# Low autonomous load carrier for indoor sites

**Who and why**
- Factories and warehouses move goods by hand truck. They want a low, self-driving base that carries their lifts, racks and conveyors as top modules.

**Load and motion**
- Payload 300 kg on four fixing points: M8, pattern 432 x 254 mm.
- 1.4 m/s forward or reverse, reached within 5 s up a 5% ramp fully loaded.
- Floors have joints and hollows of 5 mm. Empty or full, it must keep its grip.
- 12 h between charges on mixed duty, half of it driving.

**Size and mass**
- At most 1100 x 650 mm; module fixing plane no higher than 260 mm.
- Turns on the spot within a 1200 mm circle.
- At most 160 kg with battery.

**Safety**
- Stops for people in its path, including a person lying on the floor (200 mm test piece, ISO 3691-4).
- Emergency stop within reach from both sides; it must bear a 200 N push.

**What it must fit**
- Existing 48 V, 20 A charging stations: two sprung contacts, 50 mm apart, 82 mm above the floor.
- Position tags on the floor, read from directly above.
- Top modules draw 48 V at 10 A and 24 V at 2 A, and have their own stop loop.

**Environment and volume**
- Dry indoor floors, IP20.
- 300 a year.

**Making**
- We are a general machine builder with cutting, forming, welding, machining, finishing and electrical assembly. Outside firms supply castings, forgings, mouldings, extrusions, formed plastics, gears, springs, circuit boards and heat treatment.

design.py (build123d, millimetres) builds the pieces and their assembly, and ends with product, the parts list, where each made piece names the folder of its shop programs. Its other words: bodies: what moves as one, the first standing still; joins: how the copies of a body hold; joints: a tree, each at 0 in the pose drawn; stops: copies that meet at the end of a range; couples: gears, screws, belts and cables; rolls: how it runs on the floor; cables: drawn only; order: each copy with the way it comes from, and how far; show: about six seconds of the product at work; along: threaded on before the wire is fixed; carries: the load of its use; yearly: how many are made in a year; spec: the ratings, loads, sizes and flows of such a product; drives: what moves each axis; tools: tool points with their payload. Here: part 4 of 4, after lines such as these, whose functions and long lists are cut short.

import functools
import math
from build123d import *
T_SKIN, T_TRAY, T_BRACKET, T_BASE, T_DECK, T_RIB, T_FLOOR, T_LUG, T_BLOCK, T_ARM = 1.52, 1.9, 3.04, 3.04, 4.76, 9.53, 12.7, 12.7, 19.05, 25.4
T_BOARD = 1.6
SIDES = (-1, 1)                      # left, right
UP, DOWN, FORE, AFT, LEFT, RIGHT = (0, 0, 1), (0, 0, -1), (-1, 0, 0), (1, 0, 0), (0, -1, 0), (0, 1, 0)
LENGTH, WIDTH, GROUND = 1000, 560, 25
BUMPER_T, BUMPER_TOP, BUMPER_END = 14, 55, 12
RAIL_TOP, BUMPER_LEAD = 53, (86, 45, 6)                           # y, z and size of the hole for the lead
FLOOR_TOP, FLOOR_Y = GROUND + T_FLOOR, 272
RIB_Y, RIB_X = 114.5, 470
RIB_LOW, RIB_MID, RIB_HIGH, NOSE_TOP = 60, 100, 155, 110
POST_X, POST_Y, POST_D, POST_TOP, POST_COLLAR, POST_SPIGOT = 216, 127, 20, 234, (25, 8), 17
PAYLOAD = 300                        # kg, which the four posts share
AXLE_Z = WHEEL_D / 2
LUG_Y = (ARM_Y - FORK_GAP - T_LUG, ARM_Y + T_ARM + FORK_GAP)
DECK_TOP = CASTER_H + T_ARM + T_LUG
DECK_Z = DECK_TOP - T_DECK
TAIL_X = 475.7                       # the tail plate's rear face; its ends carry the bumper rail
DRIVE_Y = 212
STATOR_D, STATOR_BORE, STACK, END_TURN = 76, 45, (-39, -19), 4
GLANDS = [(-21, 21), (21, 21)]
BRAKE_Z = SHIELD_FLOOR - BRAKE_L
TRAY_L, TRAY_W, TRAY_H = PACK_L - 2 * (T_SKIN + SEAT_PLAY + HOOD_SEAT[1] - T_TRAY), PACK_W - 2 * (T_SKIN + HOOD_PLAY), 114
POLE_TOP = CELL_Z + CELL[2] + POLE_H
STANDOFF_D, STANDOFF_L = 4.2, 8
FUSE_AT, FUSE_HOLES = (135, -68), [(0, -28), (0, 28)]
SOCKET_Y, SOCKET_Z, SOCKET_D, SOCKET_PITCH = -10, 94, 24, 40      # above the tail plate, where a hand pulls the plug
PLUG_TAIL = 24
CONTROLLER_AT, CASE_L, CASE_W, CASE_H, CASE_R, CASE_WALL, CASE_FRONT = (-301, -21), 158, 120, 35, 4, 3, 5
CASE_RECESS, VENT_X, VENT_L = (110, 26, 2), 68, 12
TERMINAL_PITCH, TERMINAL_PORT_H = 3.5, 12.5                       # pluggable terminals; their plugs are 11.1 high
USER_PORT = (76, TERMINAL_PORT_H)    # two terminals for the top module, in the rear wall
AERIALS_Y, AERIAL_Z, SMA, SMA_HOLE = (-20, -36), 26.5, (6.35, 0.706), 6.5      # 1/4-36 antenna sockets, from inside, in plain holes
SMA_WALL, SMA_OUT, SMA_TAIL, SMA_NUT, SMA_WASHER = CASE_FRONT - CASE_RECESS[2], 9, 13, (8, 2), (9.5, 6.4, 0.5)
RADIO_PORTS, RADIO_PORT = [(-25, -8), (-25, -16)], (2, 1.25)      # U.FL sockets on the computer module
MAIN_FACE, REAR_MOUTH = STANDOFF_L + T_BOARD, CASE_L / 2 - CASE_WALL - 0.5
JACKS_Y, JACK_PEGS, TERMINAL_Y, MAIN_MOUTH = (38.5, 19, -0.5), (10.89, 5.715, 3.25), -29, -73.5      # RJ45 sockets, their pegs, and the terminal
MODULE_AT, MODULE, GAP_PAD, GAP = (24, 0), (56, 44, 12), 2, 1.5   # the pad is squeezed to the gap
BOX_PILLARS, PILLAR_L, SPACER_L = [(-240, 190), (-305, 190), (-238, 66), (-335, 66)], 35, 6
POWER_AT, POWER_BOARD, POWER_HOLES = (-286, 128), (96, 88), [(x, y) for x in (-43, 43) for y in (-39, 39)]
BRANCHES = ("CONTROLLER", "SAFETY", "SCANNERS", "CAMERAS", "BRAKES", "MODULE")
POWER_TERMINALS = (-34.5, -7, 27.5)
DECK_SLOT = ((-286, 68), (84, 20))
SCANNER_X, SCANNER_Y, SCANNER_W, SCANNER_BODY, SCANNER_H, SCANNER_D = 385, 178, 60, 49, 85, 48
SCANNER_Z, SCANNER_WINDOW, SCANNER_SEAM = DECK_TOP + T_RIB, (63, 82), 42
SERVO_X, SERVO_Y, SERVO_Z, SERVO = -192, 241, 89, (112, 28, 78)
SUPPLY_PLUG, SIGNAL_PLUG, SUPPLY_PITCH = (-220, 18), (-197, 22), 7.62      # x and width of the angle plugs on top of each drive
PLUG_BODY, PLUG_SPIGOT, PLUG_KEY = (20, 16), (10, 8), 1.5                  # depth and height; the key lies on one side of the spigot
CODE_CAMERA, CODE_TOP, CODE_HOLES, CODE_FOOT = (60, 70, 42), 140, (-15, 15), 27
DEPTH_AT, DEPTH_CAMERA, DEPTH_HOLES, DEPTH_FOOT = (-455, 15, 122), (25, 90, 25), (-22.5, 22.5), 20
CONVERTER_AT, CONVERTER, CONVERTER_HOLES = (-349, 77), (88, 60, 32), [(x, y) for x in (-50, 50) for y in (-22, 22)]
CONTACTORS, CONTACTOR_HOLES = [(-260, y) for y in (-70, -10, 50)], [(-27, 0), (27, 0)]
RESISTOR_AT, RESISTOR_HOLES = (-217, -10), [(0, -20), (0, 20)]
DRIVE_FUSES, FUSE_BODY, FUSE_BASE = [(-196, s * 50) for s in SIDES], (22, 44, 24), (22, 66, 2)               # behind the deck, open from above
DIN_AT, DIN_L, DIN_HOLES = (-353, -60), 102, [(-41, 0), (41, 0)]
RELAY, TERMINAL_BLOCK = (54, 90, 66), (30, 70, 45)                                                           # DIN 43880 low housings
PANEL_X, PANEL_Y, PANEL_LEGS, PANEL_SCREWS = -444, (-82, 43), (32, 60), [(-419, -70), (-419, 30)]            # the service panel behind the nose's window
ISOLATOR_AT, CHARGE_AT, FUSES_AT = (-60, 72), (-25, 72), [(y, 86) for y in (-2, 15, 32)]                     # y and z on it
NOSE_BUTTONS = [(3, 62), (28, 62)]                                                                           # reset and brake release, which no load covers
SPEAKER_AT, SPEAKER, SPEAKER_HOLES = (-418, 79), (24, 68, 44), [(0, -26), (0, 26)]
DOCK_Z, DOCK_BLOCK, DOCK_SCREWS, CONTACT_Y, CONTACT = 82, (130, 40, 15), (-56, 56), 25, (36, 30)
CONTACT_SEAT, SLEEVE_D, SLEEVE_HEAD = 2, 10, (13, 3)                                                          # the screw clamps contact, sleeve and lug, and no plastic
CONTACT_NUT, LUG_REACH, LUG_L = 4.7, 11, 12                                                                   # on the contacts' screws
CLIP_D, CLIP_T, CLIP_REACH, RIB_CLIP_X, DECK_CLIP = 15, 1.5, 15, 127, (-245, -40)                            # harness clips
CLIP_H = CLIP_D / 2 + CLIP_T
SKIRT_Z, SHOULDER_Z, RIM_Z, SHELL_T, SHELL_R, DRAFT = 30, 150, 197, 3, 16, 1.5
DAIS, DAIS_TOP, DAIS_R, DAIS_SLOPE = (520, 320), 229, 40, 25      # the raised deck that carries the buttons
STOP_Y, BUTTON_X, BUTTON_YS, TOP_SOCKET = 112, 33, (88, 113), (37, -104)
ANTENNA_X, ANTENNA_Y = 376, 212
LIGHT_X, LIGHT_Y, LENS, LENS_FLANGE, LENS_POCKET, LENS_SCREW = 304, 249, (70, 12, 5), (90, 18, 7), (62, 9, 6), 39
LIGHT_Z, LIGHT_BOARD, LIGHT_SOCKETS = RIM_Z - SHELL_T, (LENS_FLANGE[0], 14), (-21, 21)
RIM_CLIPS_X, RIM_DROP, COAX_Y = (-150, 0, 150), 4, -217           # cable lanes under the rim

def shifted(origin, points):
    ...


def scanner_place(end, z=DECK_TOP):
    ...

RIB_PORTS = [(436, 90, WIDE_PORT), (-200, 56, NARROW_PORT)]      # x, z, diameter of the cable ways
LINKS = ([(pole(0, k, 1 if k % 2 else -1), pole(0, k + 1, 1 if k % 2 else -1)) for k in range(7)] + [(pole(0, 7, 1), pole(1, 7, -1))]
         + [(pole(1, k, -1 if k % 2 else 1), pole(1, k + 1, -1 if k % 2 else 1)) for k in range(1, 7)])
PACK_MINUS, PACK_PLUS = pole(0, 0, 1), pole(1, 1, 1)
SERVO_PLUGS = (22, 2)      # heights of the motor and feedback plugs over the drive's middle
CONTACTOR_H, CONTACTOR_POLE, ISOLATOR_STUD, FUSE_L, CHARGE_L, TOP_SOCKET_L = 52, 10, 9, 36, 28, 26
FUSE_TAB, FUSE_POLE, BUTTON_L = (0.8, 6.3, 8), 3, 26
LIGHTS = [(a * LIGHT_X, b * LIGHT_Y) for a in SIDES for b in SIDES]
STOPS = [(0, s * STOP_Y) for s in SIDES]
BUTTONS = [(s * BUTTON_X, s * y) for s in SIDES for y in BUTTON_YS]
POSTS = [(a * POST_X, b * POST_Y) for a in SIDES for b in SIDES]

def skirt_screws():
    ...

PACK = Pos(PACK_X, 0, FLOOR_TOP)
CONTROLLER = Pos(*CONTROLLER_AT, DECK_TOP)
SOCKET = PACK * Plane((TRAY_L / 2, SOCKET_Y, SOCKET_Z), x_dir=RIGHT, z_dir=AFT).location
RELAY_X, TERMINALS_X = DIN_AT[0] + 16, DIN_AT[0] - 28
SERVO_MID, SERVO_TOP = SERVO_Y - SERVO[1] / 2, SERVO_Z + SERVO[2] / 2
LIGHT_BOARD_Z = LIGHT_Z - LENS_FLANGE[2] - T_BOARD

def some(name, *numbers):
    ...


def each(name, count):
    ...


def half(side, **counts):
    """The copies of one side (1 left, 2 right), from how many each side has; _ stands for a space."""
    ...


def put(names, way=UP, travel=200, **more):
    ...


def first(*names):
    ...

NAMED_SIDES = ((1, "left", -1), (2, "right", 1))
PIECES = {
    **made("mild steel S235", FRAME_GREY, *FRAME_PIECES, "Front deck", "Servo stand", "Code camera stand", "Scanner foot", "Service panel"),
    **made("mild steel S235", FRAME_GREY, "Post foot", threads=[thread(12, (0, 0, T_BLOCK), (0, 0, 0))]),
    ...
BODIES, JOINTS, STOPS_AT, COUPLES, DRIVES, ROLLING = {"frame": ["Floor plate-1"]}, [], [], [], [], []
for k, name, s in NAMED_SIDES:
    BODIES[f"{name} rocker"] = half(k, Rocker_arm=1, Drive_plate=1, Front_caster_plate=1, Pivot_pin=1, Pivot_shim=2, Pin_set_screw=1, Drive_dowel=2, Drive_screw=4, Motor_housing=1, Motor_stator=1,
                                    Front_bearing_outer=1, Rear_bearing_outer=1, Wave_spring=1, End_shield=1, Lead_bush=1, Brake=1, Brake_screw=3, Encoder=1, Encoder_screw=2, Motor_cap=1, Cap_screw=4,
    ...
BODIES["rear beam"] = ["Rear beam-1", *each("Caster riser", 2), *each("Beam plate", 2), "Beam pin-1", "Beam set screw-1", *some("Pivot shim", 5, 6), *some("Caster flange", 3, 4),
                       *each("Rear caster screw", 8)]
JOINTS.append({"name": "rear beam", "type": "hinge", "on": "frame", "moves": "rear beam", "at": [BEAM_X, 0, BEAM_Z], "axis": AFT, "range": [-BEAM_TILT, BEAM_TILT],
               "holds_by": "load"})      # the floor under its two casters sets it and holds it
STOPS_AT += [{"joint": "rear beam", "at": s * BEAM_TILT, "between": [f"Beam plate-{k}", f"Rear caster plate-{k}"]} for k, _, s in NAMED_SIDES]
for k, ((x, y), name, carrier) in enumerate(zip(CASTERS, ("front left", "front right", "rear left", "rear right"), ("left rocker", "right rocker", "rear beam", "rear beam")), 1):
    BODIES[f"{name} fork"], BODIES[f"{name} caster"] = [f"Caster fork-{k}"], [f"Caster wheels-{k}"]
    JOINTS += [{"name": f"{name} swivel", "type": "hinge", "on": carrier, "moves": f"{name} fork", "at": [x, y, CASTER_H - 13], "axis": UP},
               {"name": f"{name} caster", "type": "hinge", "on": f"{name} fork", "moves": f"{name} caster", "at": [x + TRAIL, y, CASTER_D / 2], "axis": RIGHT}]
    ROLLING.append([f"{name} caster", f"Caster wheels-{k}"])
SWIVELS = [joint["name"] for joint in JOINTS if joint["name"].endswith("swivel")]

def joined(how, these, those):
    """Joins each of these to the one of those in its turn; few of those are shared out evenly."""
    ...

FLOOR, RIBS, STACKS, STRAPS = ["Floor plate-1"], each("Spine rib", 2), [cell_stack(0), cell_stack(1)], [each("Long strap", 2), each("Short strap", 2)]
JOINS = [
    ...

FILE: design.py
    *joined("press", each("Pivot bush", 6), each("Pivot lug", 4) + ["Beam wall-1", "Tail plate-1"]), *joined("press", each("Drive dowel", 4), each("Motor housing", 2)),
    *joined("press", each("Front bearing inner", 2), each("Motor shaft", 2)), *joined("press", each("Rear bearing inner", 2), each("Motor shaft", 2)),
    *joined("glue", each("Motor stator", 2), each("Motor housing", 2)), *joined("glue", each("Motor rotor", 2), each("Motor shaft", 2)),
    *joined("glue", each("Encoder magnet", 2), each("Motor shaft", 2)), *joined("overmould", each("Tyre", 2), each("Wheel rim", 2)),
    *joined("snap", each("Wide grommet", 5), RIBS + each("Rear bulkhead", 2) + ["Tail plate-1"]), *joined("snap", each("Narrow grommet", 2), RIBS),
    *joined("snap", ["Small grommet-1", "Slot grommet-1"], ["Nose plate-1", "Front deck-1"]), *joined("glue", each("Lead bush", 2), each("End shield", 2)),
    *joined("glue", each("Bumper", 2), each("Bumper rail", 2)), ["Window trim-1", "Nose plate-1", "glue"],
    *joined("press", each("Tray standoff", 6) + each("Tray nut", 2) + each("Hood standoff", 4), ["Battery tray-1"]), *joined("press", each("Board standoff", 4), ["Controller base-1"]),
    ["Cell liner-1", "Battery tray-1", "glue"], *joined("glue", each("Cell", 15), ["Cell liner-1"]), *joined("press", each("Handle nut", 4), ["Battery hood-1"]),
    ["Pole cover-1", "Battery hood-1", "glue"], *joined("glue", each("Cell pad", 4), ["Pole cover-1"]),
    *[[a, b, "glue"] for stack in STACKS for a, b in zip(stack, stack[1:])],      # the separators are self-adhesive
    *[[strap, plate, "tie"] for stack, straps in zip(STACKS, STRAPS) for strap in straps for plate in (stack[0], stack[-1])],
    ["Safety relay-1", "Top hat rail-1", "snap"], ["Terminal block-1", "Top hat rail-1", "snap"],
    ["Battery plug-1", "Battery socket-1", "snap"], ["Computer module-1", "Controller board-1", "solder"], ["Thermal pad-1", "Computer module-1", "glue"],
    *joined("press", each("Lid insert", 8), ["Shell-1"]),      # pressed in hot, so that the plastic flows into the knurl
    *joined("glue", each("Light lens", 4) + each("Rim clip", 9), ["Shell-1"]),
]


def caster(k):
    return [f"Caster {part}-{k}" for part in ("flange", "fork", "wheels")]


def rocker_steps(k, name, s):
    out, inward = (0, s, 0), (0, -s, 0)
    mine = functools.partial(half, k)
    return [
        {"group": f"{name} rotor", "steps": [first(*mine(Motor_shaft=1)), put(mine(Motor_rotor=1), out, 70), put(mine(Front_bearing_inner=1, Front_bearing_outer=1), out, 40),
                                             put(mine(Rear_bearing_inner=1, Rear_bearing_outer=1), inward, 40)]},
        {"group": f"{name} wheel", "steps": [first(*mine(Wheel_rim=1)), {"put": mine(Tyre=1), "in_place": "poured"}]},
        {"group": f"{name} drive", "steps": [
            first(*mine(Motor_housing=1)), put(mine(Drive_dowel=2), UP, 30), put(mine(Motor_stator=1), inward, 70), put(f"@{name} rotor", inward, 100),
            put(mine(End_shield=1), inward, 50), put(mine(Lead_bush=1), inward, 30), put(mine(Brake=1, Brake_disc=1), inward, 40), put(mine(Brake_screw=3), inward, 40),
            put(mine(Encoder=1, Encoder_magnet=1), inward, 20), put(mine(Encoder_screw=2), inward, 20), put(mine(Motor_cap=1), inward, 30),
            put(mine(Cap_screw=4), inward, 40), put(mine(Cable_gland=2), inward, 20), put(mine(Wave_spring=1), out, 30),
            put(mine(Reducer_case=1, Reducer_sun=1, Reducer_planets=1, Hub_bearing_inner=2, Hub_bearing_outer=2, Hub_seal=1, Reducer_hub=1), out, 40),
            put(mine(Reducer_screw=4), out, 70), put(f"@{name} wheel", out, 60), put(mine(Wheel_screw=6), out, 30)]},
        {"group": f"{name} rocker", "steps": [
            first(*mine(Rocker_arm=1)), put(mine(Drive_plate=1), UP, 30), put(mine(Front_caster_plate=1), DOWN, 40),
            put(caster(k), DOWN, 60), put(mine(Front_caster_screw=4), DOWN, 110), put(f"@{name} drive", DOWN, 80), put(mine(Drive_screw=4), UP, 60)]},
        put(f"@{name} rocker", UP, 220), put(mine(Pivot_shim=2), UP, 60), put(mine(Pivot_pin=1), inward, 70), put(mine(Pin_set_screw=1), UP, 80), put(mine(Wheel_guard=1)), put(mine(Guard_screw=4)),
        {"group": f"{name} servo", "steps": [first(*mine(Servo_stand=1)), put(mine(Servo_drive=1), inward, 20), put(mine(Servo_screw=4), out, 20)]},
        put(f"@{name} servo"),
    ]


def scanner_steps(k):
    return [{"group": f"scanner {k}", "steps": [first(f"Laser scanner-{k}"), put(f"Scanner foot-{k}", DOWN, 20), put(half(k, Scanner_screw=4), DOWN, 20)]}, put(f"@scanner {k}", UP, 100)]


def skirt_way(k):
    return tuple(skirt_screws()[k].z_axis.direction)


ORDER = [
    first(*FLOOR), put("Beam wall-1"), put(RIBS), put(["Nose plate-1", "Tail plate-1"]), put("Nose top-1"), put(each("Front bulkhead", 2) + each("Rear bulkhead", 2)),
    put(each("Post gusset", 2) + each("Side channel", 2)), put(each("Post foot", 4)), put(each("Pivot lug", 4)), put(each("Rocker stop", 2) + each("Sill", 2)),
    put("Bumper rail-1", FORE, 260), put("Bumper rail-2", AFT, 260), put(each("Rear caster plate", 2)), put("Bulkhead tab-1"),
    {"put": ["Window trim-1"], "path": [[-10, 0, 0], [0, 0, 150]]}, put("Bonding screw-1", LEFT, 20),
    put(some("Skirt bracket", 1, 3), LEFT, 60), put(some("Skirt bracket", 2, 4), RIGHT, 60), put(half(1, Bracket_screw=4), FORE, 30), put(half(2, Bracket_screw=4), AFT, 30),
    put(["Wide grommet-1", "Narrow grommet-1"], LEFT, 12), put(["Wide grommet-2", "Narrow grommet-2"], RIGHT, 12), put(some("Wide grommet", 3, 4), AFT, 12),
    put("Small grommet-1", AFT, 12), put("Wide grommet-5", FORE, 12), put(each("Harness clip", 2)), put(each("Clip screw", 2)),
    put(some("Pivot bush", 2, 3), RIGHT, 12), put(some("Pivot bush", 1, 4), LEFT, 12), put("Pivot bush-5", AFT, 12), put("Pivot bush-6", FORE, 12),
    put(each("Rubber buffer", 4)),
    {"group": "rear beam", "steps": [first("Rear beam-1"), put("Caster riser-1", LEFT, 30), put("Caster riser-2", RIGHT, 30), put(each("Beam plate", 2), UP, 30),
                                     put(caster(3), DOWN, 100), put(caster(4), DOWN, 100), put(each("Rear caster screw", 8), DOWN, 110)]},
    put("@rear beam", DOWN, 130), put(some("Pivot shim", 5, 6), UP, 90), put("Beam pin-1", FORE, 60), put("Beam set screw-1", UP, 80),
    *[step for side in NAMED_SIDES for step in rocker_steps(*side)], put(each("Post", 4)),
    {"group": "code camera", "steps": [first("Code camera stand-1"), put("Code camera-1", LEFT, 20), put(each("Code camera screw", 2), RIGHT, 20)]},
    put("@code camera"), put(each("Stand screw", 6)),
    {"put": ["Speaker-1"], "path": [[40, 0, 0], [0, 0, 150]]}, put(each("Speaker screw", 2)), put("Top hat rail-1"), put(some("Floor screw", 11, 12)),
    {"group": "panel", "steps": [first("Service panel-1"), put("Isolator-1", AFT, 40), put(["Isolator nut-1", "Charging socket-1", *each("Fuse holder", 3), *some("Push button", 5, 6)], FORE, 45),
                                 put(["Socket nut-1", *each("Fuse holder nut", 3), *some("Button nut", 5, 6)], AFT, 45)]},
    {"put": ["@panel"], "path": [[70, 0, 0], [0, 0, 150]]}, put(each("Panel screw", 2)), put("Precharge resistor-1"), put(each("Resistor screw", 2)),
    put(["Converter-1", *each("Contactor", 3)]), put(each("Floor screw", 10)), put(["Safety relay-1", "Terminal block-1"]),
    put(each("Drive fuse", 2)), put(each("Drive fuse screw", 4)), put(each("Servo plug", 2) + each("Signal plug", 2), UP, 30),
    {"group": "dock", "steps": [first("Dock block-1"), put(each("Dock contact", 2), AFT, 20), put(each("Contact screw", 2), AFT, 40),
                                *[put(each(f"Contact {part}", 2), FORE, 30) for part in ("sleeve", "lug", "washer", "spring washer", "nut")]]},
    put("@dock", AFT, 60), put(each("Dock screw", 2), AFT, 60),
    {"group": "depth camera", "steps": [first("Depth camera stand-1"), put("Depth camera-1", FORE, 20), put(each("Depth camera screw", 2), AFT, 40)]},
    put("@depth camera"), put(each("Depth stand screw", 2)),
    {"group": "deck", "steps": [first("Front deck-1"), put("Slot grommet-1", UP, 10), put("Harness clip-3", DOWN, 20), put("Clip screw-3", DOWN, 20)]},
    put("@deck"), put(each("Deck screw", 6)),
    {"group": "controller", "steps": [
        first("Controller base-1"), put(each("Board standoff", 4), DOWN, 20),
        {"group": "main board", "steps": [first("Controller board-1"), put("Computer module-1", UP, 20)]}, put("@main board", UP, 30), put(half(1, Board_screw=4), UP, 30),
        {"group": "case", "steps": [first("Controller case-1"), {"put": each("Antenna socket", 2), "path": [[15, 0, 0], [0, 0, -40]]},
                                    put(each("Antenna socket washer", 2), FORE, 20), put(each("Antenna socket nut", 2), FORE, 20)]},
        put("Thermal pad-1", UP, 20), put("@case", UP, 50),      # the pigtails are plugged onto the module first, with the case standing on its side next to the board
        put(each("Case screw", 4), DOWN, 20)]},
    put("@controller"), put(each("Controller screw", 4)), put(each("Board spacer", 4)), put("Distribution board-1"), put(half(2, Board_screw=4)),
    put(each("Hood pillar", 4)), put("Distribution hood-1"), put(each("Pillar screw", 4)),
    *scanner_steps(1), *scanner_steps(2), put(each("Scanner foot screw", 4)),
    {"group": "hood", "steps": [first("Battery hood-1"), put("Battery ear-1", LEFT, 30), put("Battery ear-2", RIGHT, 30), put("Pole cover-1", DOWN), put(each("Cell pad", 4), DOWN),
                                put(half(1, Handle_nut=2), AFT, 10), put(half(2, Handle_nut=2), FORE, 10), put("Battery handle-1", FORE, 20), put("Battery handle-2", AFT, 20),
                                put(half(1, Handle_screw=2), FORE, 20), put(half(2, Handle_screw=2), AFT, 20)]},
    *[{"group": f"row {k}", "steps": [first(stack[0]), *[put(layer, RIGHT, 30) for layer in stack[1:]], *[put(strap, UP, 120) for strap in straps]]}      # strapped in a press
      for k, (stack, straps) in enumerate(zip(STACKS, STRAPS), 1)],
    {"group": "battery", "steps": [
        first("Battery tray-1"), put(each("Tray standoff", 6), DOWN, 20), put(half(1, Hood_standoff=2), AFT, 10), put(half(2, Hood_standoff=2) + each("Tray nut", 2), FORE, 10),
        put("Cell liner-1"), put("@row 1"), put("@row 2"), put(["Battery manager-1", "Main fuse-1"]), put(each("Manager screw", 6)),
        put("Battery socket-1", AFT, 30), put(each("Socket screw", 2), AFT, 20), put(each("Busbar", 14) + each("Cable lug", 2), UP, 30), put(each("Pole screw", 30), UP, 30),
        put("@hood"), put(half(1, Hood_screw=2), FORE, 20), put(half(2, Hood_screw=2), AFT, 20)]},
    put("@battery", UP, 250), put(each("Ear screw", 4)), put("Battery plug-1", AFT, 40),
    put("Bumper-1", FORE, 260), put("Bumper-2", AFT, 260), put(some("Bumper end", 1, 3), LEFT, 40), put(some("Bumper end", 2, 4), RIGHT, 40),
    put(some("Bumper end screw", 1, 3), LEFT, 40), put(some("Bumper end screw", 2, 4), RIGHT, 40),
    {"group": "shell", "steps": [first("Shell-1"), put(each("Lid insert", 8), DOWN), put(each("Light lens", 4), DOWN), put(each("Light board", 4), DOWN), put(each("Light screw", 8), DOWN),
                                 put(each("Antenna", 2), UP, 30), put(each("Antenna nut", 2), DOWN), put(each("Rim clip", 9), DOWN)]},
    put("@shell", UP, 250), *[put(f"Skirt {part}-{k + 1}", skirt_way(k), 30) for k in range(4) for part in ("sleeve", "screw")],
    {"group": "lid", "steps": [first("Lid-1"), put(each("Stop collar", 2), UP, 20), put(each("Stop button", 2) + each("Push button", 4) + ["Module socket-1"], UP, 60),
                               put(each("Stop nut", 2) + each("Button nut", 4) + ["Socket nut-2"], DOWN, 60)]},
    put("@lid", UP, 100), put(each("Lid sleeve", 8), UP, 20), put(each("Lid screw", 8), UP, 60),
]


def cable(d, finish, *corners, bodies=(), bend=5):
    """A cable from corner to corner in round bends, of so many diameters' radius where there is room; bodies name what carries the corners, the last one all that follow."""
    points, bodies = [Vector(c) for c in corners], list(bodies) or ["frame"]
    bodies += bodies[-1:] * len(points)
    legs = [b - a for a, b in zip(points, points[1:])]
    ways = [leg.normalized() for leg in legs]
    tangents = [0] + [math.tan(math.radians(a.get_angle(b)) / 2) for a, b in zip(ways, ways[1:])] + [0]
    through = [(bodies[0], points[0], ways[0])]
    for k in range(1, len(legs)):
        radius = min(bend * d, *[legs[n].length / (tangents[n] + tangents[n + 1]) for n in (k - 1, k)])
        (before, after), reach = ways[k - 1:k + 1], radius * tangents[k]
        middle = points[k] + (after - before).normalized() * (math.hypot(radius, reach) - radius)
        arc = [(points[k] - before * reach, before), *[(middle, (before + after).normalized())] * (tangents[k] > 0.3), (points[k] + after * reach, after)]
        through += [(bodies[k], point, way) for point, way in arc if (point - through[-1][1]).length > 1 and (point - points[-1]).length > 1]
    through.append((bodies[len(legs)], points[-1], ways[-1]))
    return {"d": d, "finish": finish, "through": [[body, [round(c, 2) for c in point], [round(c, 3) for c in way]] for body, point, way in through]}


def in_pack(*corners):
    return [Vector(c) + PACK.position for c in corners]


def in_loom(dy, dz, first=0, last=None):
    """A lane of the bundle that runs forward along the right side."""
    return [(x, y + dy, z + dz) for x, y, z in LOOM[first:last]]


def from_box(terminal, pins, z, side=0):
    """Out of a plug of the distribution board, so many pairs of pins from its middle, and down through the deck's slot."""
    x = POWER_AT[0] + POWER_TERMINALS[terminal] + 2 * TERMINAL_PITCH * pins + side
    return [(x, POWER_AT[1] - POWER_BOARD[1] / 2, BOX_PLUG_Z), (x, SLOT_Y, BOX_PLUG_Z), (x, SLOT_Y, z)]


def from_branch(name, z, y, side=0):
    """From a fused branch, and on across the underside of the deck to y."""
    corners = from_box(1, BRANCHES.index(name) - (len(BRANCHES) - 1) / 2, z, side)
    return corners + [(corners[-1][0], y, z)]


def from_controller(y, x, z):
    return [(CONTROLLER_AT[0] + MAIN_MOUTH, CONTROLLER_AT[1] + y, z), (x, CONTROLLER_AT[1] + y, z)]


def from_pins(name, x, z=None, up=0):
    """Forward to x from a pair of pins of the controller's terminal, and down to z."""
    corners = from_controller(TERMINAL_Y + 2 * TERMINAL_PITCH * (2 - ("supply", "CAN", "inputs", "outputs", "speaker").index(name)), x, PLUG_Z + up)
    return corners + [(*corners[-1][:2], z)] * bool(z)


def to_scanner(end, side=0, up=0):
    """Into a scanner's plug, from behind it."""
    return [(scanner_place(end, SCANNER_Z) * Pos(-SCANNER_W / 2 - back, side, 30 + up)).position for back in (36, 6)]

def to_servo(s, lane, y):
    """From y through the rib's narrow port, under the rocker arm, and up the drive's inner face to a plug on its top."""
    dx, dz, x, radius = {"return": (-2.8, -3.3, SUPPLY_PLUG[0] - SUPPLY_PITCH / 2, 15), "plus": (2.8, -3.3, SUPPLY_PLUG[0] + SUPPLY_PITCH / 2, 15),
                         "stop": (-2, 2.6, SIGNAL_PLUG[0] - 4, 18), "24 V": (3.2, 2.2, SIGNAL_PLUG[0] + 4, 12)}[lane]
    (port_x, port_z, _), face, top = RIB_PORTS[1], SERVO_MID - PLUG_BODY[0] / 2, SERVO_TOP + PLUG_BODY[1] / 2
    return [(port_x + dx, s * end, port_z + dz) for end in (y, LUG_Y[0] + 4)] + [(x, s * (face - radius), port_z + dz), (x, s * (face - radius), top), (x, s * face, top)]


def fuse_leads(k, d):
    """Out from the terminal block to one tab of a nose fuse, and back from the other."""
    (y, z), x = FUSES_AT[k], BLOCK_X + 4 + 6.5 * k
    return [cable(d, RED, (PANEL_X + FUSE_L, y, z + s * FUSE_POLE), (x, y, z + s * FUSE_POLE), (x, BLOCK_STEP_Y, BLOCK_Z + 7.5 + s * FUSE_POLE)) for s in SIDES]


def pigtail(k):
    """From an antenna socket to the radio, in a loop that lets the case stand beside the board."""
    (x, y), out, far, back = shifted(MODULE_AT, RADIO_PORTS)[k], 8 * k - 52, 34 - 8 * k, -20 - 8 * k
    plan_of = [(CASE_RECESS[2] - CASE_L / 2 + SMA_TAIL, AERIALS_Y[k]), (out, AERIALS_Y[k]), (out, far), (back, far), (back, y)]
    corners = [(*p, AERIAL_Z) for p in plan_of] + [(x, y, MAIN_FACE + MODULE[2] + RADIO_PORT[1])]
    return cable(1.13, DARK, *[Vector(c) + CONTROLLER.position for c in corners])


def to_top_socket(lane):
    """One of five leads side by side, with slack to lift the lid."""
    x, y = TOP_LANES[lane], TOP_LANE_Y + TOP_LANES[lane]
    return [(-110, y, PLUG_Z), (-110, y, 177), (-190, y, 177), (-190, y, TOP_SOCKET_Z), (TOP_SOCKET[0] + x, y, TOP_SOCKET_Z), (TOP_SOCKET[0] + x, TOP_SOCKET[1] + math.sqrt(11 ** 2 - x ** 2), TOP_SOCKET_Z)]


def from_battery(dx, dy, dz):
    """A lane of the harness from the battery plug, along the left side, to the clip under the deck."""
    down = [PLUG_AT, PLUG_AT + Vector(0, -18), (439, -90, RIB_PORTS[0][1]), (439, -LOOM[0][1], LOOM[0][2])]
    along = [(x, -y, z) for x, y, z in LOOM[1:-1]] + [(-150, -40, 120), (-230, *UNDER_DECK)]
    return [Vector(c) + Vector(dx, 0, dz) for c in down] + [Vector(c) + Vector(0, dy, dz) for c in along]


def sense_leads():
    """From both end lugs and from each busbar to the battery manager, side by side under the pole cover."""
    taps = [((a[0] + b[0]) / 2, (a[1] + b[1]) / 2) for a, b in LINKS] + [(x - 5.5, y) for x, y in (PACK_MINUS, PACK_PLUS)]
    lanes, z = [TRAY_W / 2 - 2 - 1.4 * k for k in range(len(taps))], POLE_TOP + 7.5
    return [cable(1.3, PALE, *in_pack((x, y, POLE_TOP + T_TRAY), (x, y, z), (x - (lane - y) / 20, lane, z), (135, lane, z), (135, lane - 32, STANDOFF_L + 18)))
            for (x, y), lane in zip(sorted(taps, key=lambda p: p[0] + p[1] / 20), lanes)]


def from_contact(s):
    return [(TAIL_X - SLEEVE_HEAD[1] - LUG_L - back, s * CONTACT_Y, DOCK_Z + LUG_REACH) for back in (0, 17)]


def light_socket(light, k):
    (x, y), z = LIGHTS[light], LIGHT_BOARD_Z
    return [(x + LIGHT_SOCKETS[k], y, z - 19), (x + LIGHT_SOCKETS[k], y, z)]


def motor_cables(name, s):
    """Power through the front gland to the stator; feedback through the rear one to brake and encoder. Each has a loop for the rocker's travel."""
    (front, z), (rear, _) = [(x, AXLE_Z + y) for x, y in GLANDS]
    plug_x, plug_y, carried = SERVO_X + SERVO[0] / 2 + 14, s * SERVO_MID, ["frame", "frame", f"{name} rocker"]
    depth = lambda local: s * (DRIVE_Y + local)
    upper, lower = (SERVO_Z + h for h in SERVO_PLUGS)
    return [cable(6.5, DARK, (plug_x, plug_y, upper), (-108, plug_y, upper), (-67, s * 196, 98), (-66, s * 82, z), (front, s * 82, z), (front, depth(STACK[0] - END_TURN), z), bodies=carried),
            cable(6, DARK, (plug_x, plug_y, lower), (-108, plug_y, lower), (-74, s * 196, 80), (-74, s * 68, 84), (rear, s * 68, z), (rear, depth(BRAKE_Z + 4), z), bodies=carried),
            cable(2, RED, (rear, depth(BRAKE_Z + 4), z), (rear - 1.9, depth(BRAKE_Z + 11), z - 1.9), bodies=carried[2:]),
            cable(2, PALE, (rear - 1, depth(BRAKE_Z - 1.5), z - 1), (rear - 8.3, depth(BRAKE_Z - 1.5), z - 8.3), bodies=carried[2:])]


DARK, RED, PALE = "#2a2a2c plastic", "#8e2a24 plastic", "#c9cacc plastic"
IN_CLIP, UNDER_DECK = (RIB_Y + T_RIB / 2 + CLIP_REACH, RIB_MID + CLIP_H), (DECK_CLIP[1] - CLIP_REACH, DECK_Z - CLIP_H)
LOOM = [(444.5, 138, 88), (400, 134.5, 104), (300, 135, 106), (216, 150, 104), (190, 150, 104), (150, *IN_CLIP), (97, *IN_CLIP), (50, 123, 150), (10, 119, 150), (-62, 48, 140), (-150, 55, 104)]
SLOT_Y, BOX_PLUG_Z = DECK_SLOT[0][1] - 2, DECK_TOP + SPACER_L + T_BOARD + 3.6
JACK_Z, PLUG_Z, SMA_Z = DECK_TOP + MAIN_FACE + 6.5, DECK_TOP + MAIN_FACE + 3.6, DECK_TOP + AERIAL_Z
BLOCK_Z, RELAY_Z, STUD_Z, LUG_Z = FLOOR_TOP + 31, FLOOR_TOP + 52, FLOOR_TOP + CONTACTOR_H + 9, POLE_TOP + 4
STUD_X, CAN_Z, SMA_X = CONTACTORS[0][0], SERVO_TOP + 6, CONTROLLER_AT[0] + CASE_RECESS[2] - CASE_L / 2 - SMA_OUT
(FUSE_X, FUSE_Y), TOP_LANES, TOP_LANE_Y = DRIVE_FUSES[1], (-8.7, -3.3, 1.2, 4.7, 8.2), -66
PLUG_AT, LEAD_X = (SOCKET * Pos(-PLUG_TAIL, 0, 17)).position, LENGTH / 2 - BUMPER_T - T_DECK - 1
STOP_Z, BUTTON_Z, RIM_LANE, TOP_SOCKET_Z = DAIS_TOP - 30, DAIS_TOP - 23, LIGHT_Z - RIM_DROP, DAIS_TOP - 21
SOCKET_BACK, ISOLATOR_BACK = TRAY_L / 2 - 14, PANEL_X + T_BRACKET + 34
BLOCK_X, BLOCK_Y, BLOCK_STEP_Y, RELAY_Y = TERMINALS_X - TERMINAL_BLOCK[0] / 2, DIN_AT[1] + TERMINAL_BLOCK[1] / 2, DIN_AT[1] + TERMINAL_BLOCK[1] / 4, DIN_AT[1] + RELAY[1] / 2
RELAY_FRONT, RELAY_BACK, USER_MOUTH = RELAY_X - RELAY[0] / 2, RELAY_X + RELAY[0] / 2, CONTROLLER_AT[0] + REAR_MOUTH
TO_MODULE = [(-384, BLOCK_Y, 50), (-384, 12, 50), (-345, 12, 50), (-310, 18, 64), (-180, 16, 64)]

# Rails
#   48 V, 85 A at most: 15 cells, the 80 A main fuse, the 100 A battery manager and plug, and the harness (2 x 10 mm2 and a signal cable); its plus goes by the isolator to the terminal block.
#   The manager reads and balances every cell by 16 sense leads. Three fuses in the nose panel, each with a lead out from the block and a lead back:
#   charging 30 A on 2 x 4 mm2; converter 10 A and top module 10 A, each on 2 x 1.5 mm2.
#   48 V drives, 2 x 12 A, 2 x 36 A peak: terminal block, contactors 1 and 2 in series on 10 mm2, then a 25 A fuse and 4 mm2 to each servo plug; each returns to the block on 4 mm2.
#   Contactor 1 closes first and charges the drives through the 22 ohm resistor across contactor 2, which follows 0.5 s later.
#   54.75 V, 20 A charge, all on 4 mm2: dock contact, contactor 3 (open until docked), charging fuse; the return goes to the battery plug.
#   The charging socket goes to the same fuse with no contactor, so a cable charger wakes a flat pack, and with it the 24 V and the brake release.
#   24 V, 6 A: converter to the distribution board, fused there for controller 2 A, safety relay with its contactors 1 A, scanners 1 A, cameras 1 A, drives with their brakes 2 A,
#   top module 2 A, lights and charging coil 1 A.
#   5 V, 3 A: the controller board's converter, for the computer module; each servo drive makes 5 V for its encoder.
# Drivers and inputs
#   Motors: each from its servo drive by the 6.5 mm cable. Brakes and encoders: the drive's brake output and feedback input, by the 6 mm cable.
#   Each drive's signal plug takes its 24 V pair and a screened 6 mm cable of ten cores from the safety relay: two torque off channels, ramp stop, brake release, their returns,
#   and the encoder's sine and cosine, from which the relay knows each wheel's speed and direction. Over 1.5 m/s it stops the vehicle.
#   Stop buttons, the top module's stop loop, both bumpers and both scanners' OSSD pairs: inputs of the safety relay.
#   Each scanner's 4.5 mm cable has eight cores: the OSSD pair, and three pairs by which the relay picks the field for the speed that it measures.
#   Push buttons: on/off to the battery manager's switch input; reset, start and brake release to the safety relay. Those on the lid go by the lid's cable, and the module socket
#   has the same four lines in parallel. Reset and brake release stand once more in the nose panel, beside the isolator, each on its own lead.
#   Brake release keeps torque off and frees the brakes until it is pressed again or the vehicle passes 0.8 m/s, so that it can be pushed.
#   The safety relay's state and start: the controller's two inputs. Lights and contactor 3: relays on the distribution board, from the controller's two outputs.
#   Scanners and depth camera: the three network sockets. Servo drives, code camera and battery manager: CAN. Speaker: the controller. There is no fan.
#   Antennas: a coaxial cable to each socket in the controller's case, and its pigtail to the computer module.
#   The module socket in the lid: 48 V, 24 V, the two-channel stop loop, a stop output, the four buttons' lines, and the controller's rear terminals (seven outputs, ten inputs, RS485).
# Stopping
#   Every stop is a monitored ramp first (IEC 60204-1 category 1): the motors brake at 1 m/s2 and feed the battery, and only at standstill does the relay close the brakes and take
#   buttons, loop, bumpers and overspeed also drop contactors 1 and 2, and need a reset. The drives keep their 24 V.
#   The brakes stop the vehicle only if the supply fails or the ramp is missed (1.1 m/s2 laden down 5 %); the controller counts these stops, and tries each brake with its motor at every start.
#   Fields beyond the bumper, either way, for 0.25 s of delay and the ramp: 1.8 m to 1.5 m/s (it stops in 1.5 m), 0.8 m to 0.8 m/s (0.52), 0.35 m to 0.3 m/s (0.12), and one for turning.
#   Under 0.05 m/s the eighth field ends at the outline, for docking, and the bumpers guard: they stop it in 3 mm of their 5. The charger's sprung contacts reach in over the rear one.
#   What lies under the scan plane, a person on the floor too, is found only by the depth camera, through the controller, and by the bumpers: this basic version isn't made to ISO 3691-4.
CABLES = [
    # in the battery
    cable(6.5, RED, *in_pack((PACK_PLUS[0] + 22, PACK_PLUS[1], LUG_Z), (157, PACK_PLUS[1], LUG_Z), (FUSE_AT[0], -82, 70), (FUSE_AT[0], -82, 32))),
    cable(6.5, RED, *in_pack((FUSE_AT[0], -54, 32), (FUSE_AT[0], -54, 56), (140, SOCKET_Y - 5, SOCKET_Z), (SOCKET_BACK, SOCKET_Y - 5, SOCKET_Z))),
    cable(6.5, DARK, *in_pack((PACK_MINUS[0] + 22, PACK_MINUS[1], LUG_Z), (-4, PACK_MINUS[1], LUG_Z), (-4, -97, 70), (165, -97, 70), (165, 10, 70), (165, 10, 26))),
    cable(6.5, DARK, *in_pack((140, SOCKET_Y + 5, 26), (140, SOCKET_Y + 5, SOCKET_Z), (SOCKET_BACK, SOCKET_Y + 5, SOCKET_Z))),
    cable(3, PALE, *in_pack((130, 20, 26), (130, SOCKET_Y, SOCKET_Z + 7), (SOCKET_BACK, SOCKET_Y, SOCKET_Z + 7))),
    *sense_leads(),
    # 48 V
    cable(6.5, DARK, *from_battery(-3.3, 0, 3.3), (-372, UNDER_DECK[0], UNDER_DECK[1] + 3.3), (ISOLATOR_BACK - 2, ISOLATOR_AT[0], ISOLATOR_AT[1] + ISOLATOR_STUD + 4)),
    cable(6.5, DARK, *from_battery(-3.3, 0, -3.3), (TERMINALS_X, UNDER_DECK[0], UNDER_DECK[1] - 3.3), (TERMINALS_X, UNDER_DECK[0], BLOCK_Z + 14)),
    cable(4, DARK, *from_battery(2, -4.2, 0), (-300, UNDER_DECK[0] - 4.2, UNDER_DECK[1]), (-388, -72, UNDER_DECK[1]), (-388, -72, BLOCK_Z + 14)),
    cable(6.5, RED, *[(x, ISOLATOR_AT[0], ISOLATOR_AT[1] - ISOLATOR_STUD) for x in (ISOLATOR_BACK, BLOCK_X)]),
    cable(6.5, RED, (-376, -88, BLOCK_Z), (-376, -88, 108), (-304, -88, 108), (-280, -80, STUD_Z), (STUD_X, -80, STUD_Z)),
    cable(6.5, RED, (STUD_X, -60, STUD_Z), (STUD_X, -20, STUD_Z)),
    *[cable(2.5, RED, (STUD_X + 5, y, 93), (RESISTOR_AT[0], y, 93), (RESISTOR_AT[0], y, FLOOR_TOP + 16)) for y in (-20, 0)],
    *[cable(5, RED, (STUD_X, 2.7 * s, STUD_Z), (FUSE_X, s * (FUSE_Y - 14), STUD_Z), (FUSE_X, s * (FUSE_Y - 14), FLOOR_TOP + FUSE_BODY[2])) for s in SIDES],
    *[cable(5, RED, *to_servo(s, "plus", FUSE_Y + FUSE_BODY[1] / 2), bend=3) for s in SIDES],
    cable(5, DARK, (-371, BLOCK_Y, 50), (-371, -7, 50), (-300, -7, 50), (-290, -40, 50), (-228, -40, 50), *to_servo(-1, "return", 100), bend=3),
    cable(5, DARK, (-377, BLOCK_Y, 50), (-377, 0, 50), (-303, 0, 50), (-285, 20, 50), (-228, 20, 50), *to_servo(1, "return", 100), bend=3),
    *fuse_leads(0, 5), *fuse_leads(1, 3), *fuse_leads(2, 3),
    *[cable(5, finish, (PANEL_X + CHARGE_L, CHARGE_AT[0] + dy, CHARGE_AT[1]), (BLOCK_X, dy - 32, 63)) for finish, dy in ((RED, -3), (DARK, 3))],
    cable(6.5, DARK, (-392, BLOCK_Y, 50), (-392, 20, 50), (-385, CONVERTER_AT[1] - CONVERTER[1] / 2, 50)),
    cable(5, RED, (-372, BLOCK_STEP_Y, 78), (-372, 40, STUD_Z), (STUD_X, 40, STUD_Z)),
    cable(5, RED, *from_contact(1), *in_loom(-3, -3), (-200, 60, STUD_Z), (STUD_X, 60, STUD_Z)),
    cable(5, DARK, *from_contact(-1), (PLUG_AT.X - 4, -CONTACT_Y, PLUG_AT.Z - 8)),
    # motors
    *[lead for _, name, s in NAMED_SIDES for lead in motor_cables(name, s)],
    # 24 V
    cable(5, DARK, *from_box(0, 0, FLOOR_TOP + CONVERTER[2])),
    cable(4, DARK, *from_branch("CONTROLLER", 119, -36), *from_pins("supply", -404, 119)[::-1]),
    cable(4, DARK, *from_branch("SAFETY", 112, -22), (-336, -22, 112), (-336, -22, RELAY_Z)),
    cable(3, DARK, *from_branch("SCANNERS", 124, 46, -1.6), (-414, 46, 124), (-414, -66, 124), (-414, -88, 144), (-345, -92, 150), *to_scanner(-1, 2.8, -2.6)),
    cable(3, DARK, *from_branch("SCANNERS", 115, 88, 1.6), (-200, 88, 115), *in_loom(3, 4.5, 5)[::-1], (200, 147, 158), (290, 143, 161), *to_scanner(1, 2.8, -2.6)),
    cable(3, DARK, *from_branch("CAMERAS", 124, 96, -1.6), (-467, 96, DEPTH_AT[2]), (-467, DEPTH_AT[1] + DEPTH_CAMERA[1] / 2, DEPTH_AT[2])),
    cable(3, DARK, *from_branch("CAMERAS", 119, -2, 1.6), (-CODE_CAMERA[0] / 2 - 6, -2, 119)),
    cable(3, DARK, *from_branch("BRAKES", 108, 20, -1.6), (-197, -86, 108), *to_servo(-1, "24 V", 86), bend=4),
    cable(3, DARK, *from_branch("BRAKES", 108, 84, 1.6), (-197, 84, 108), *to_servo(1, "24 V", 84), bend=4),
    cable(3, DARK, *from_box(2, 0, 110), (STUD_X + 9, SLOT_Y, 90), (STUD_X + 9, SLOT_Y, FLOOR_TOP + CONTACTOR_H)),
    cable(3, DARK, *from_box(2, 1, 124), (-252, -28, 124), (-409, -28, 124), *from_pins("outputs", -409, 124)[::-1]),
    cable(4, PALE, *from_box(2, -1, 120), (-266, 100, 120), (-196, 100, 120), (-196, 100, 178), (-196, 218, 178), (-322, 218, 178), *light_socket(1, 0)),
    cable(4, PALE, *light_socket(1, 1)[::-1], (-255, LIGHT_Y, 170), (-230, LIGHT_Y, RIM_LANE), (230, LIGHT_Y, RIM_LANE), (255, LIGHT_Y, 170), *light_socket(3, 0)),
    cable(4, PALE, *light_socket(3, 1)[::-1], (325, 225, 170), (325, 195, 191.5), (325, -195, 191.5), (325, -225, 170), *light_socket(2, 1)),
    cable(4, PALE, *light_socket(2, 0)[::-1], (255, -LIGHT_Y, 170), (230, -LIGHT_Y, RIM_LANE), (-230, -LIGHT_Y, RIM_LANE), (-255, -LIGHT_Y, 170), *light_socket(0, 1)),
    # stop circuit
    cable(3, DARK, (RELAY_BACK, -70, 60), (STUD_X - 20, -70, 60)),
    cable(3, DARK, (RELAY_BACK, -22, 60), (STUD_X - 16, -22, 60)),
    cable(6, DARK, (RELAY_BACK, -96, 62), (-250, -96, 62), *to_servo(-1, "stop", 94), bend=3),
    cable(6, DARK, (-320, RELAY_Y, 76), (-320, 20, 76), (-232, 20, 76), *to_servo(1, "stop", 98), bend=3),
    *[cable(3, PALE, (PANEL_X + BUTTON_L, y, z), (x, y, z), (x, RELAY_Y, z)) for (y, z), x in zip(NOSE_BUTTONS, (-358, -352))],
    cable(5.5, PALE, (-345, -99, RELAY_Z), (-345, -99, 118), (-110, -99, 118), (-110, -99, 160), (-190, -99, 160), (-190, -99, 198), (-40, -100, 198),
          (-10, -STOP_Y, STOP_Z)),      # with slack to lift the lid and pull the plug
    cable(2, PALE, (-371, -66, BLOCK_Z + 14), (-371, -66, 95), (RELAY_FRONT, -66, 95)),
    cable(5, PALE, (0, 10 - STOP_Y, STOP_Z), (0, STOP_Y - 10, STOP_Z)),
    *[cable(2.5, PALE, Vector(x, y, BUTTON_Z) - 7 * way, Vector(0, math.copysign(STOP_Y, y), BUTTON_Z) + 10 * way)
      for x, y in BUTTONS for way in [Vector(x, y - math.copysign(STOP_Y, y)).normalized()]],
    cable(3, DARK, (-LEAD_X, -BUMPER_LEAD[0], BUMPER_LEAD[1]), (-440, -BUMPER_LEAD[0], BUMPER_LEAD[1]), (-410, -100, 52), (RELAY_FRONT, -100, 52)),
    cable(3, DARK, (LEAD_X, *BUMPER_LEAD[:2]), (474.5, *BUMPER_LEAD[:2]), (457.5, BUMPER_LEAD[0], 80), (436, 92, 80), (436, 137, 82), *in_loom(2.5, -3.5, 1, -1),
          (-150, 52, 92), (-186, 25, 84), (-350, 25, 84), (-350, RELAY_Y, 84)),
    cable(4.5, DARK, *to_scanner(-1, 2.6, 1.6)[::-1], (-341, -88, 156), (-406, -80, 152), (-406, -78, 116), (-385, -100, 114), (-356, -100, 114), (-356, -100, RELAY_Z)),
    cable(4.5, DARK, *to_scanner(1, 2.6, 1.6)[::-1], (290, 146, 167), (200, 152, 160), *in_loom(4.8, 0.2, 5, -1), (-150, 60, 94), (-188, 25, 88.5), (-357, 25, 88.5), (-357, RELAY_Y, 86)),
    cable(3, DARK, (-358, -30, RELAY_Z), (-358, -30, 112), *from_pins("inputs", -404, 112)[::-1]),
    # to the top module
    *[cable(5, PALE, *[(x, CONTROLLER_AT[1] + s * USER_PORT[0] / 4, PLUG_Z) for x in (USER_MOUTH, -205)], (-165 + 5 * lane, TOP_LANE_Y + TOP_LANES[lane], PLUG_Z), *to_top_socket(lane))
      for lane, s in enumerate(SIDES)],
    *[cable(3, finish, *[Vector(c) + Vector(beside, 0, -beside) for c in TO_MODULE], (-172 + 2 * beside, -20, PLUG_Z), (-146 + 2 * beside, TOP_LANE_Y + TOP_LANES[lane], PLUG_Z), *to_top_socket(lane))
      for lane, finish, beside in ((2, RED, -1.7), (3, DARK, 1.7))],
    cable(3, PALE, *from_branch("MODULE", 114, 10), (-200, 10, 123), (-162, -12, PLUG_Z), (-135, TOP_LANE_Y + TOP_LANES[4], PLUG_Z), *to_top_socket(4)),
    cable(5.5, PALE, (10, 2 - STOP_Y, TOP_SOCKET_Z), (TOP_SOCKET[0] - 11, TOP_SOCKET[1] - 2, TOP_SOCKET_Z)),
    # data
    cable(3, PALE, (-392, -46, BLOCK_Z + 14), (-392, -46, 96), *from_pins("CAN", -402, 112, -1.8)[::-1]),
    cable(4, DARK, *from_pins("CAN", -419, up=1.8), (-419, -106, 137), (-150, -108, 137), (-152, -227, 156), (-152, -227, CAN_Z)),
    cable(4, DARK, (-174, -227, CAN_Z), (-174, -227, 150), (-174, -160, 134), (-160, -104, 70), (-160, 104, 70), (-174, 160, 134), (-174, 227, 150), (-174, 227, CAN_Z)),
    cable(4, DARK, (-152, 227, CAN_Z), (-152, 227, 150), (-140, 140, 130), (-120, 70, 90), (-90, 2, 119), (-CODE_CAMERA[0] / 2 - 6, 2, 119)),
    cable(5, DARK, *from_controller(JACKS_Y[2], -426, JACK_Z), (-426, -99, 154), (-349, -99, 165), *to_scanner(-1, -2.8)),
    cable(5, DARK, *from_controller(JACKS_Y[1], -438, JACK_Z), (-438, -62, 128), (-468, -62, DEPTH_AT[2]), (-468, DEPTH_AT[1] - DEPTH_CAMERA[1] / 2, DEPTH_AT[2])),
    cable(5, DARK, *from_controller(JACKS_Y[0], -402, JACK_Z), (-402, 48, JACK_Z), (-215, 48, JACK_Z), *in_loom(-2, 3, 5, -1)[::-1], (200, 142, 162), (290, 136, 167), *to_scanner(1, -2.5)),
    cable(3, DARK, *from_pins("speaker", -402, 116), (-420, -45, 115), (-420, 66, 115), (-390, SPEAKER_AT[1], 115), (-390, SPEAKER_AT[1], 88), (SPEAKER_AT[0] + SPEAKER[0] / 2, SPEAKER_AT[1], 88)),
    pigtail(0), pigtail(1),
    cable(2.8, PALE, (SMA_X, -41, SMA_Z), (-400, -41, SMA_Z), (-400, 150, 170), (-ANTENNA_X, ANTENNA_Y, 170), (-ANTENNA_X, ANTENNA_Y, RIM_Z - 12)),
    cable(2.8, PALE, (SMA_X, -57, SMA_Z), (-400, -57, SMA_Z), (-400, -86, 178), (-300, -100, RIM_LANE), (-260, COAX_Y, RIM_LANE), (335, COAX_Y, RIM_LANE), (352, -ANTENNA_Y, 170),
          (ANTENNA_X, -ANTENNA_Y, 170), (ANTENNA_X, -ANTENNA_Y, RIM_Z - 12)),
]

product = {
    "name": "Differential-drive load carrier, 300 kg",
    "yearly": 300,
    "pieces": PIECES,
    "bodies": BODIES,
    "joins": JOINS,
    "joints": JOINTS,
    "stops": STOPS_AT,
    "couples": COUPLES,
    "drives": DRIVES,
    "rolls": {"along": FORE, "wheels": ROLLING},
    "tools": [{"on": post, "at": [x, y, POST_TOP], "payload_kg": PAYLOAD / len(POSTS)} for post, (x, y) in zip(each("Post", 4), POSTS)],
    "carries": [{"on": each("Post", 4), "newtons": 2950}],
    "cables": CABLES,
    "order": ORDER,
    "show": [{"light": True, "seconds": 0.5}, {"move": {"roll": 800}, "seconds": 2.5}, {"move": {"roll": 760, **dict.fromkeys(SWIVELS, 180)}, "seconds": 0.8}, {"move": {"roll": 0}, "seconds": 2.2}],
    "spec": {"size": [LENGTH, WIDTH, None], "grams": 144000, "volts": 48, "watts": 900, "ip": 20, "run_hours": 12, "mates": [["Post-1", "M8"]],
             "loads": [{"on": "Stop button-1", "newtons": 200, "way": DOWN, "at": [*STOPS[0], DAIS_TOP + 24]}]},
}
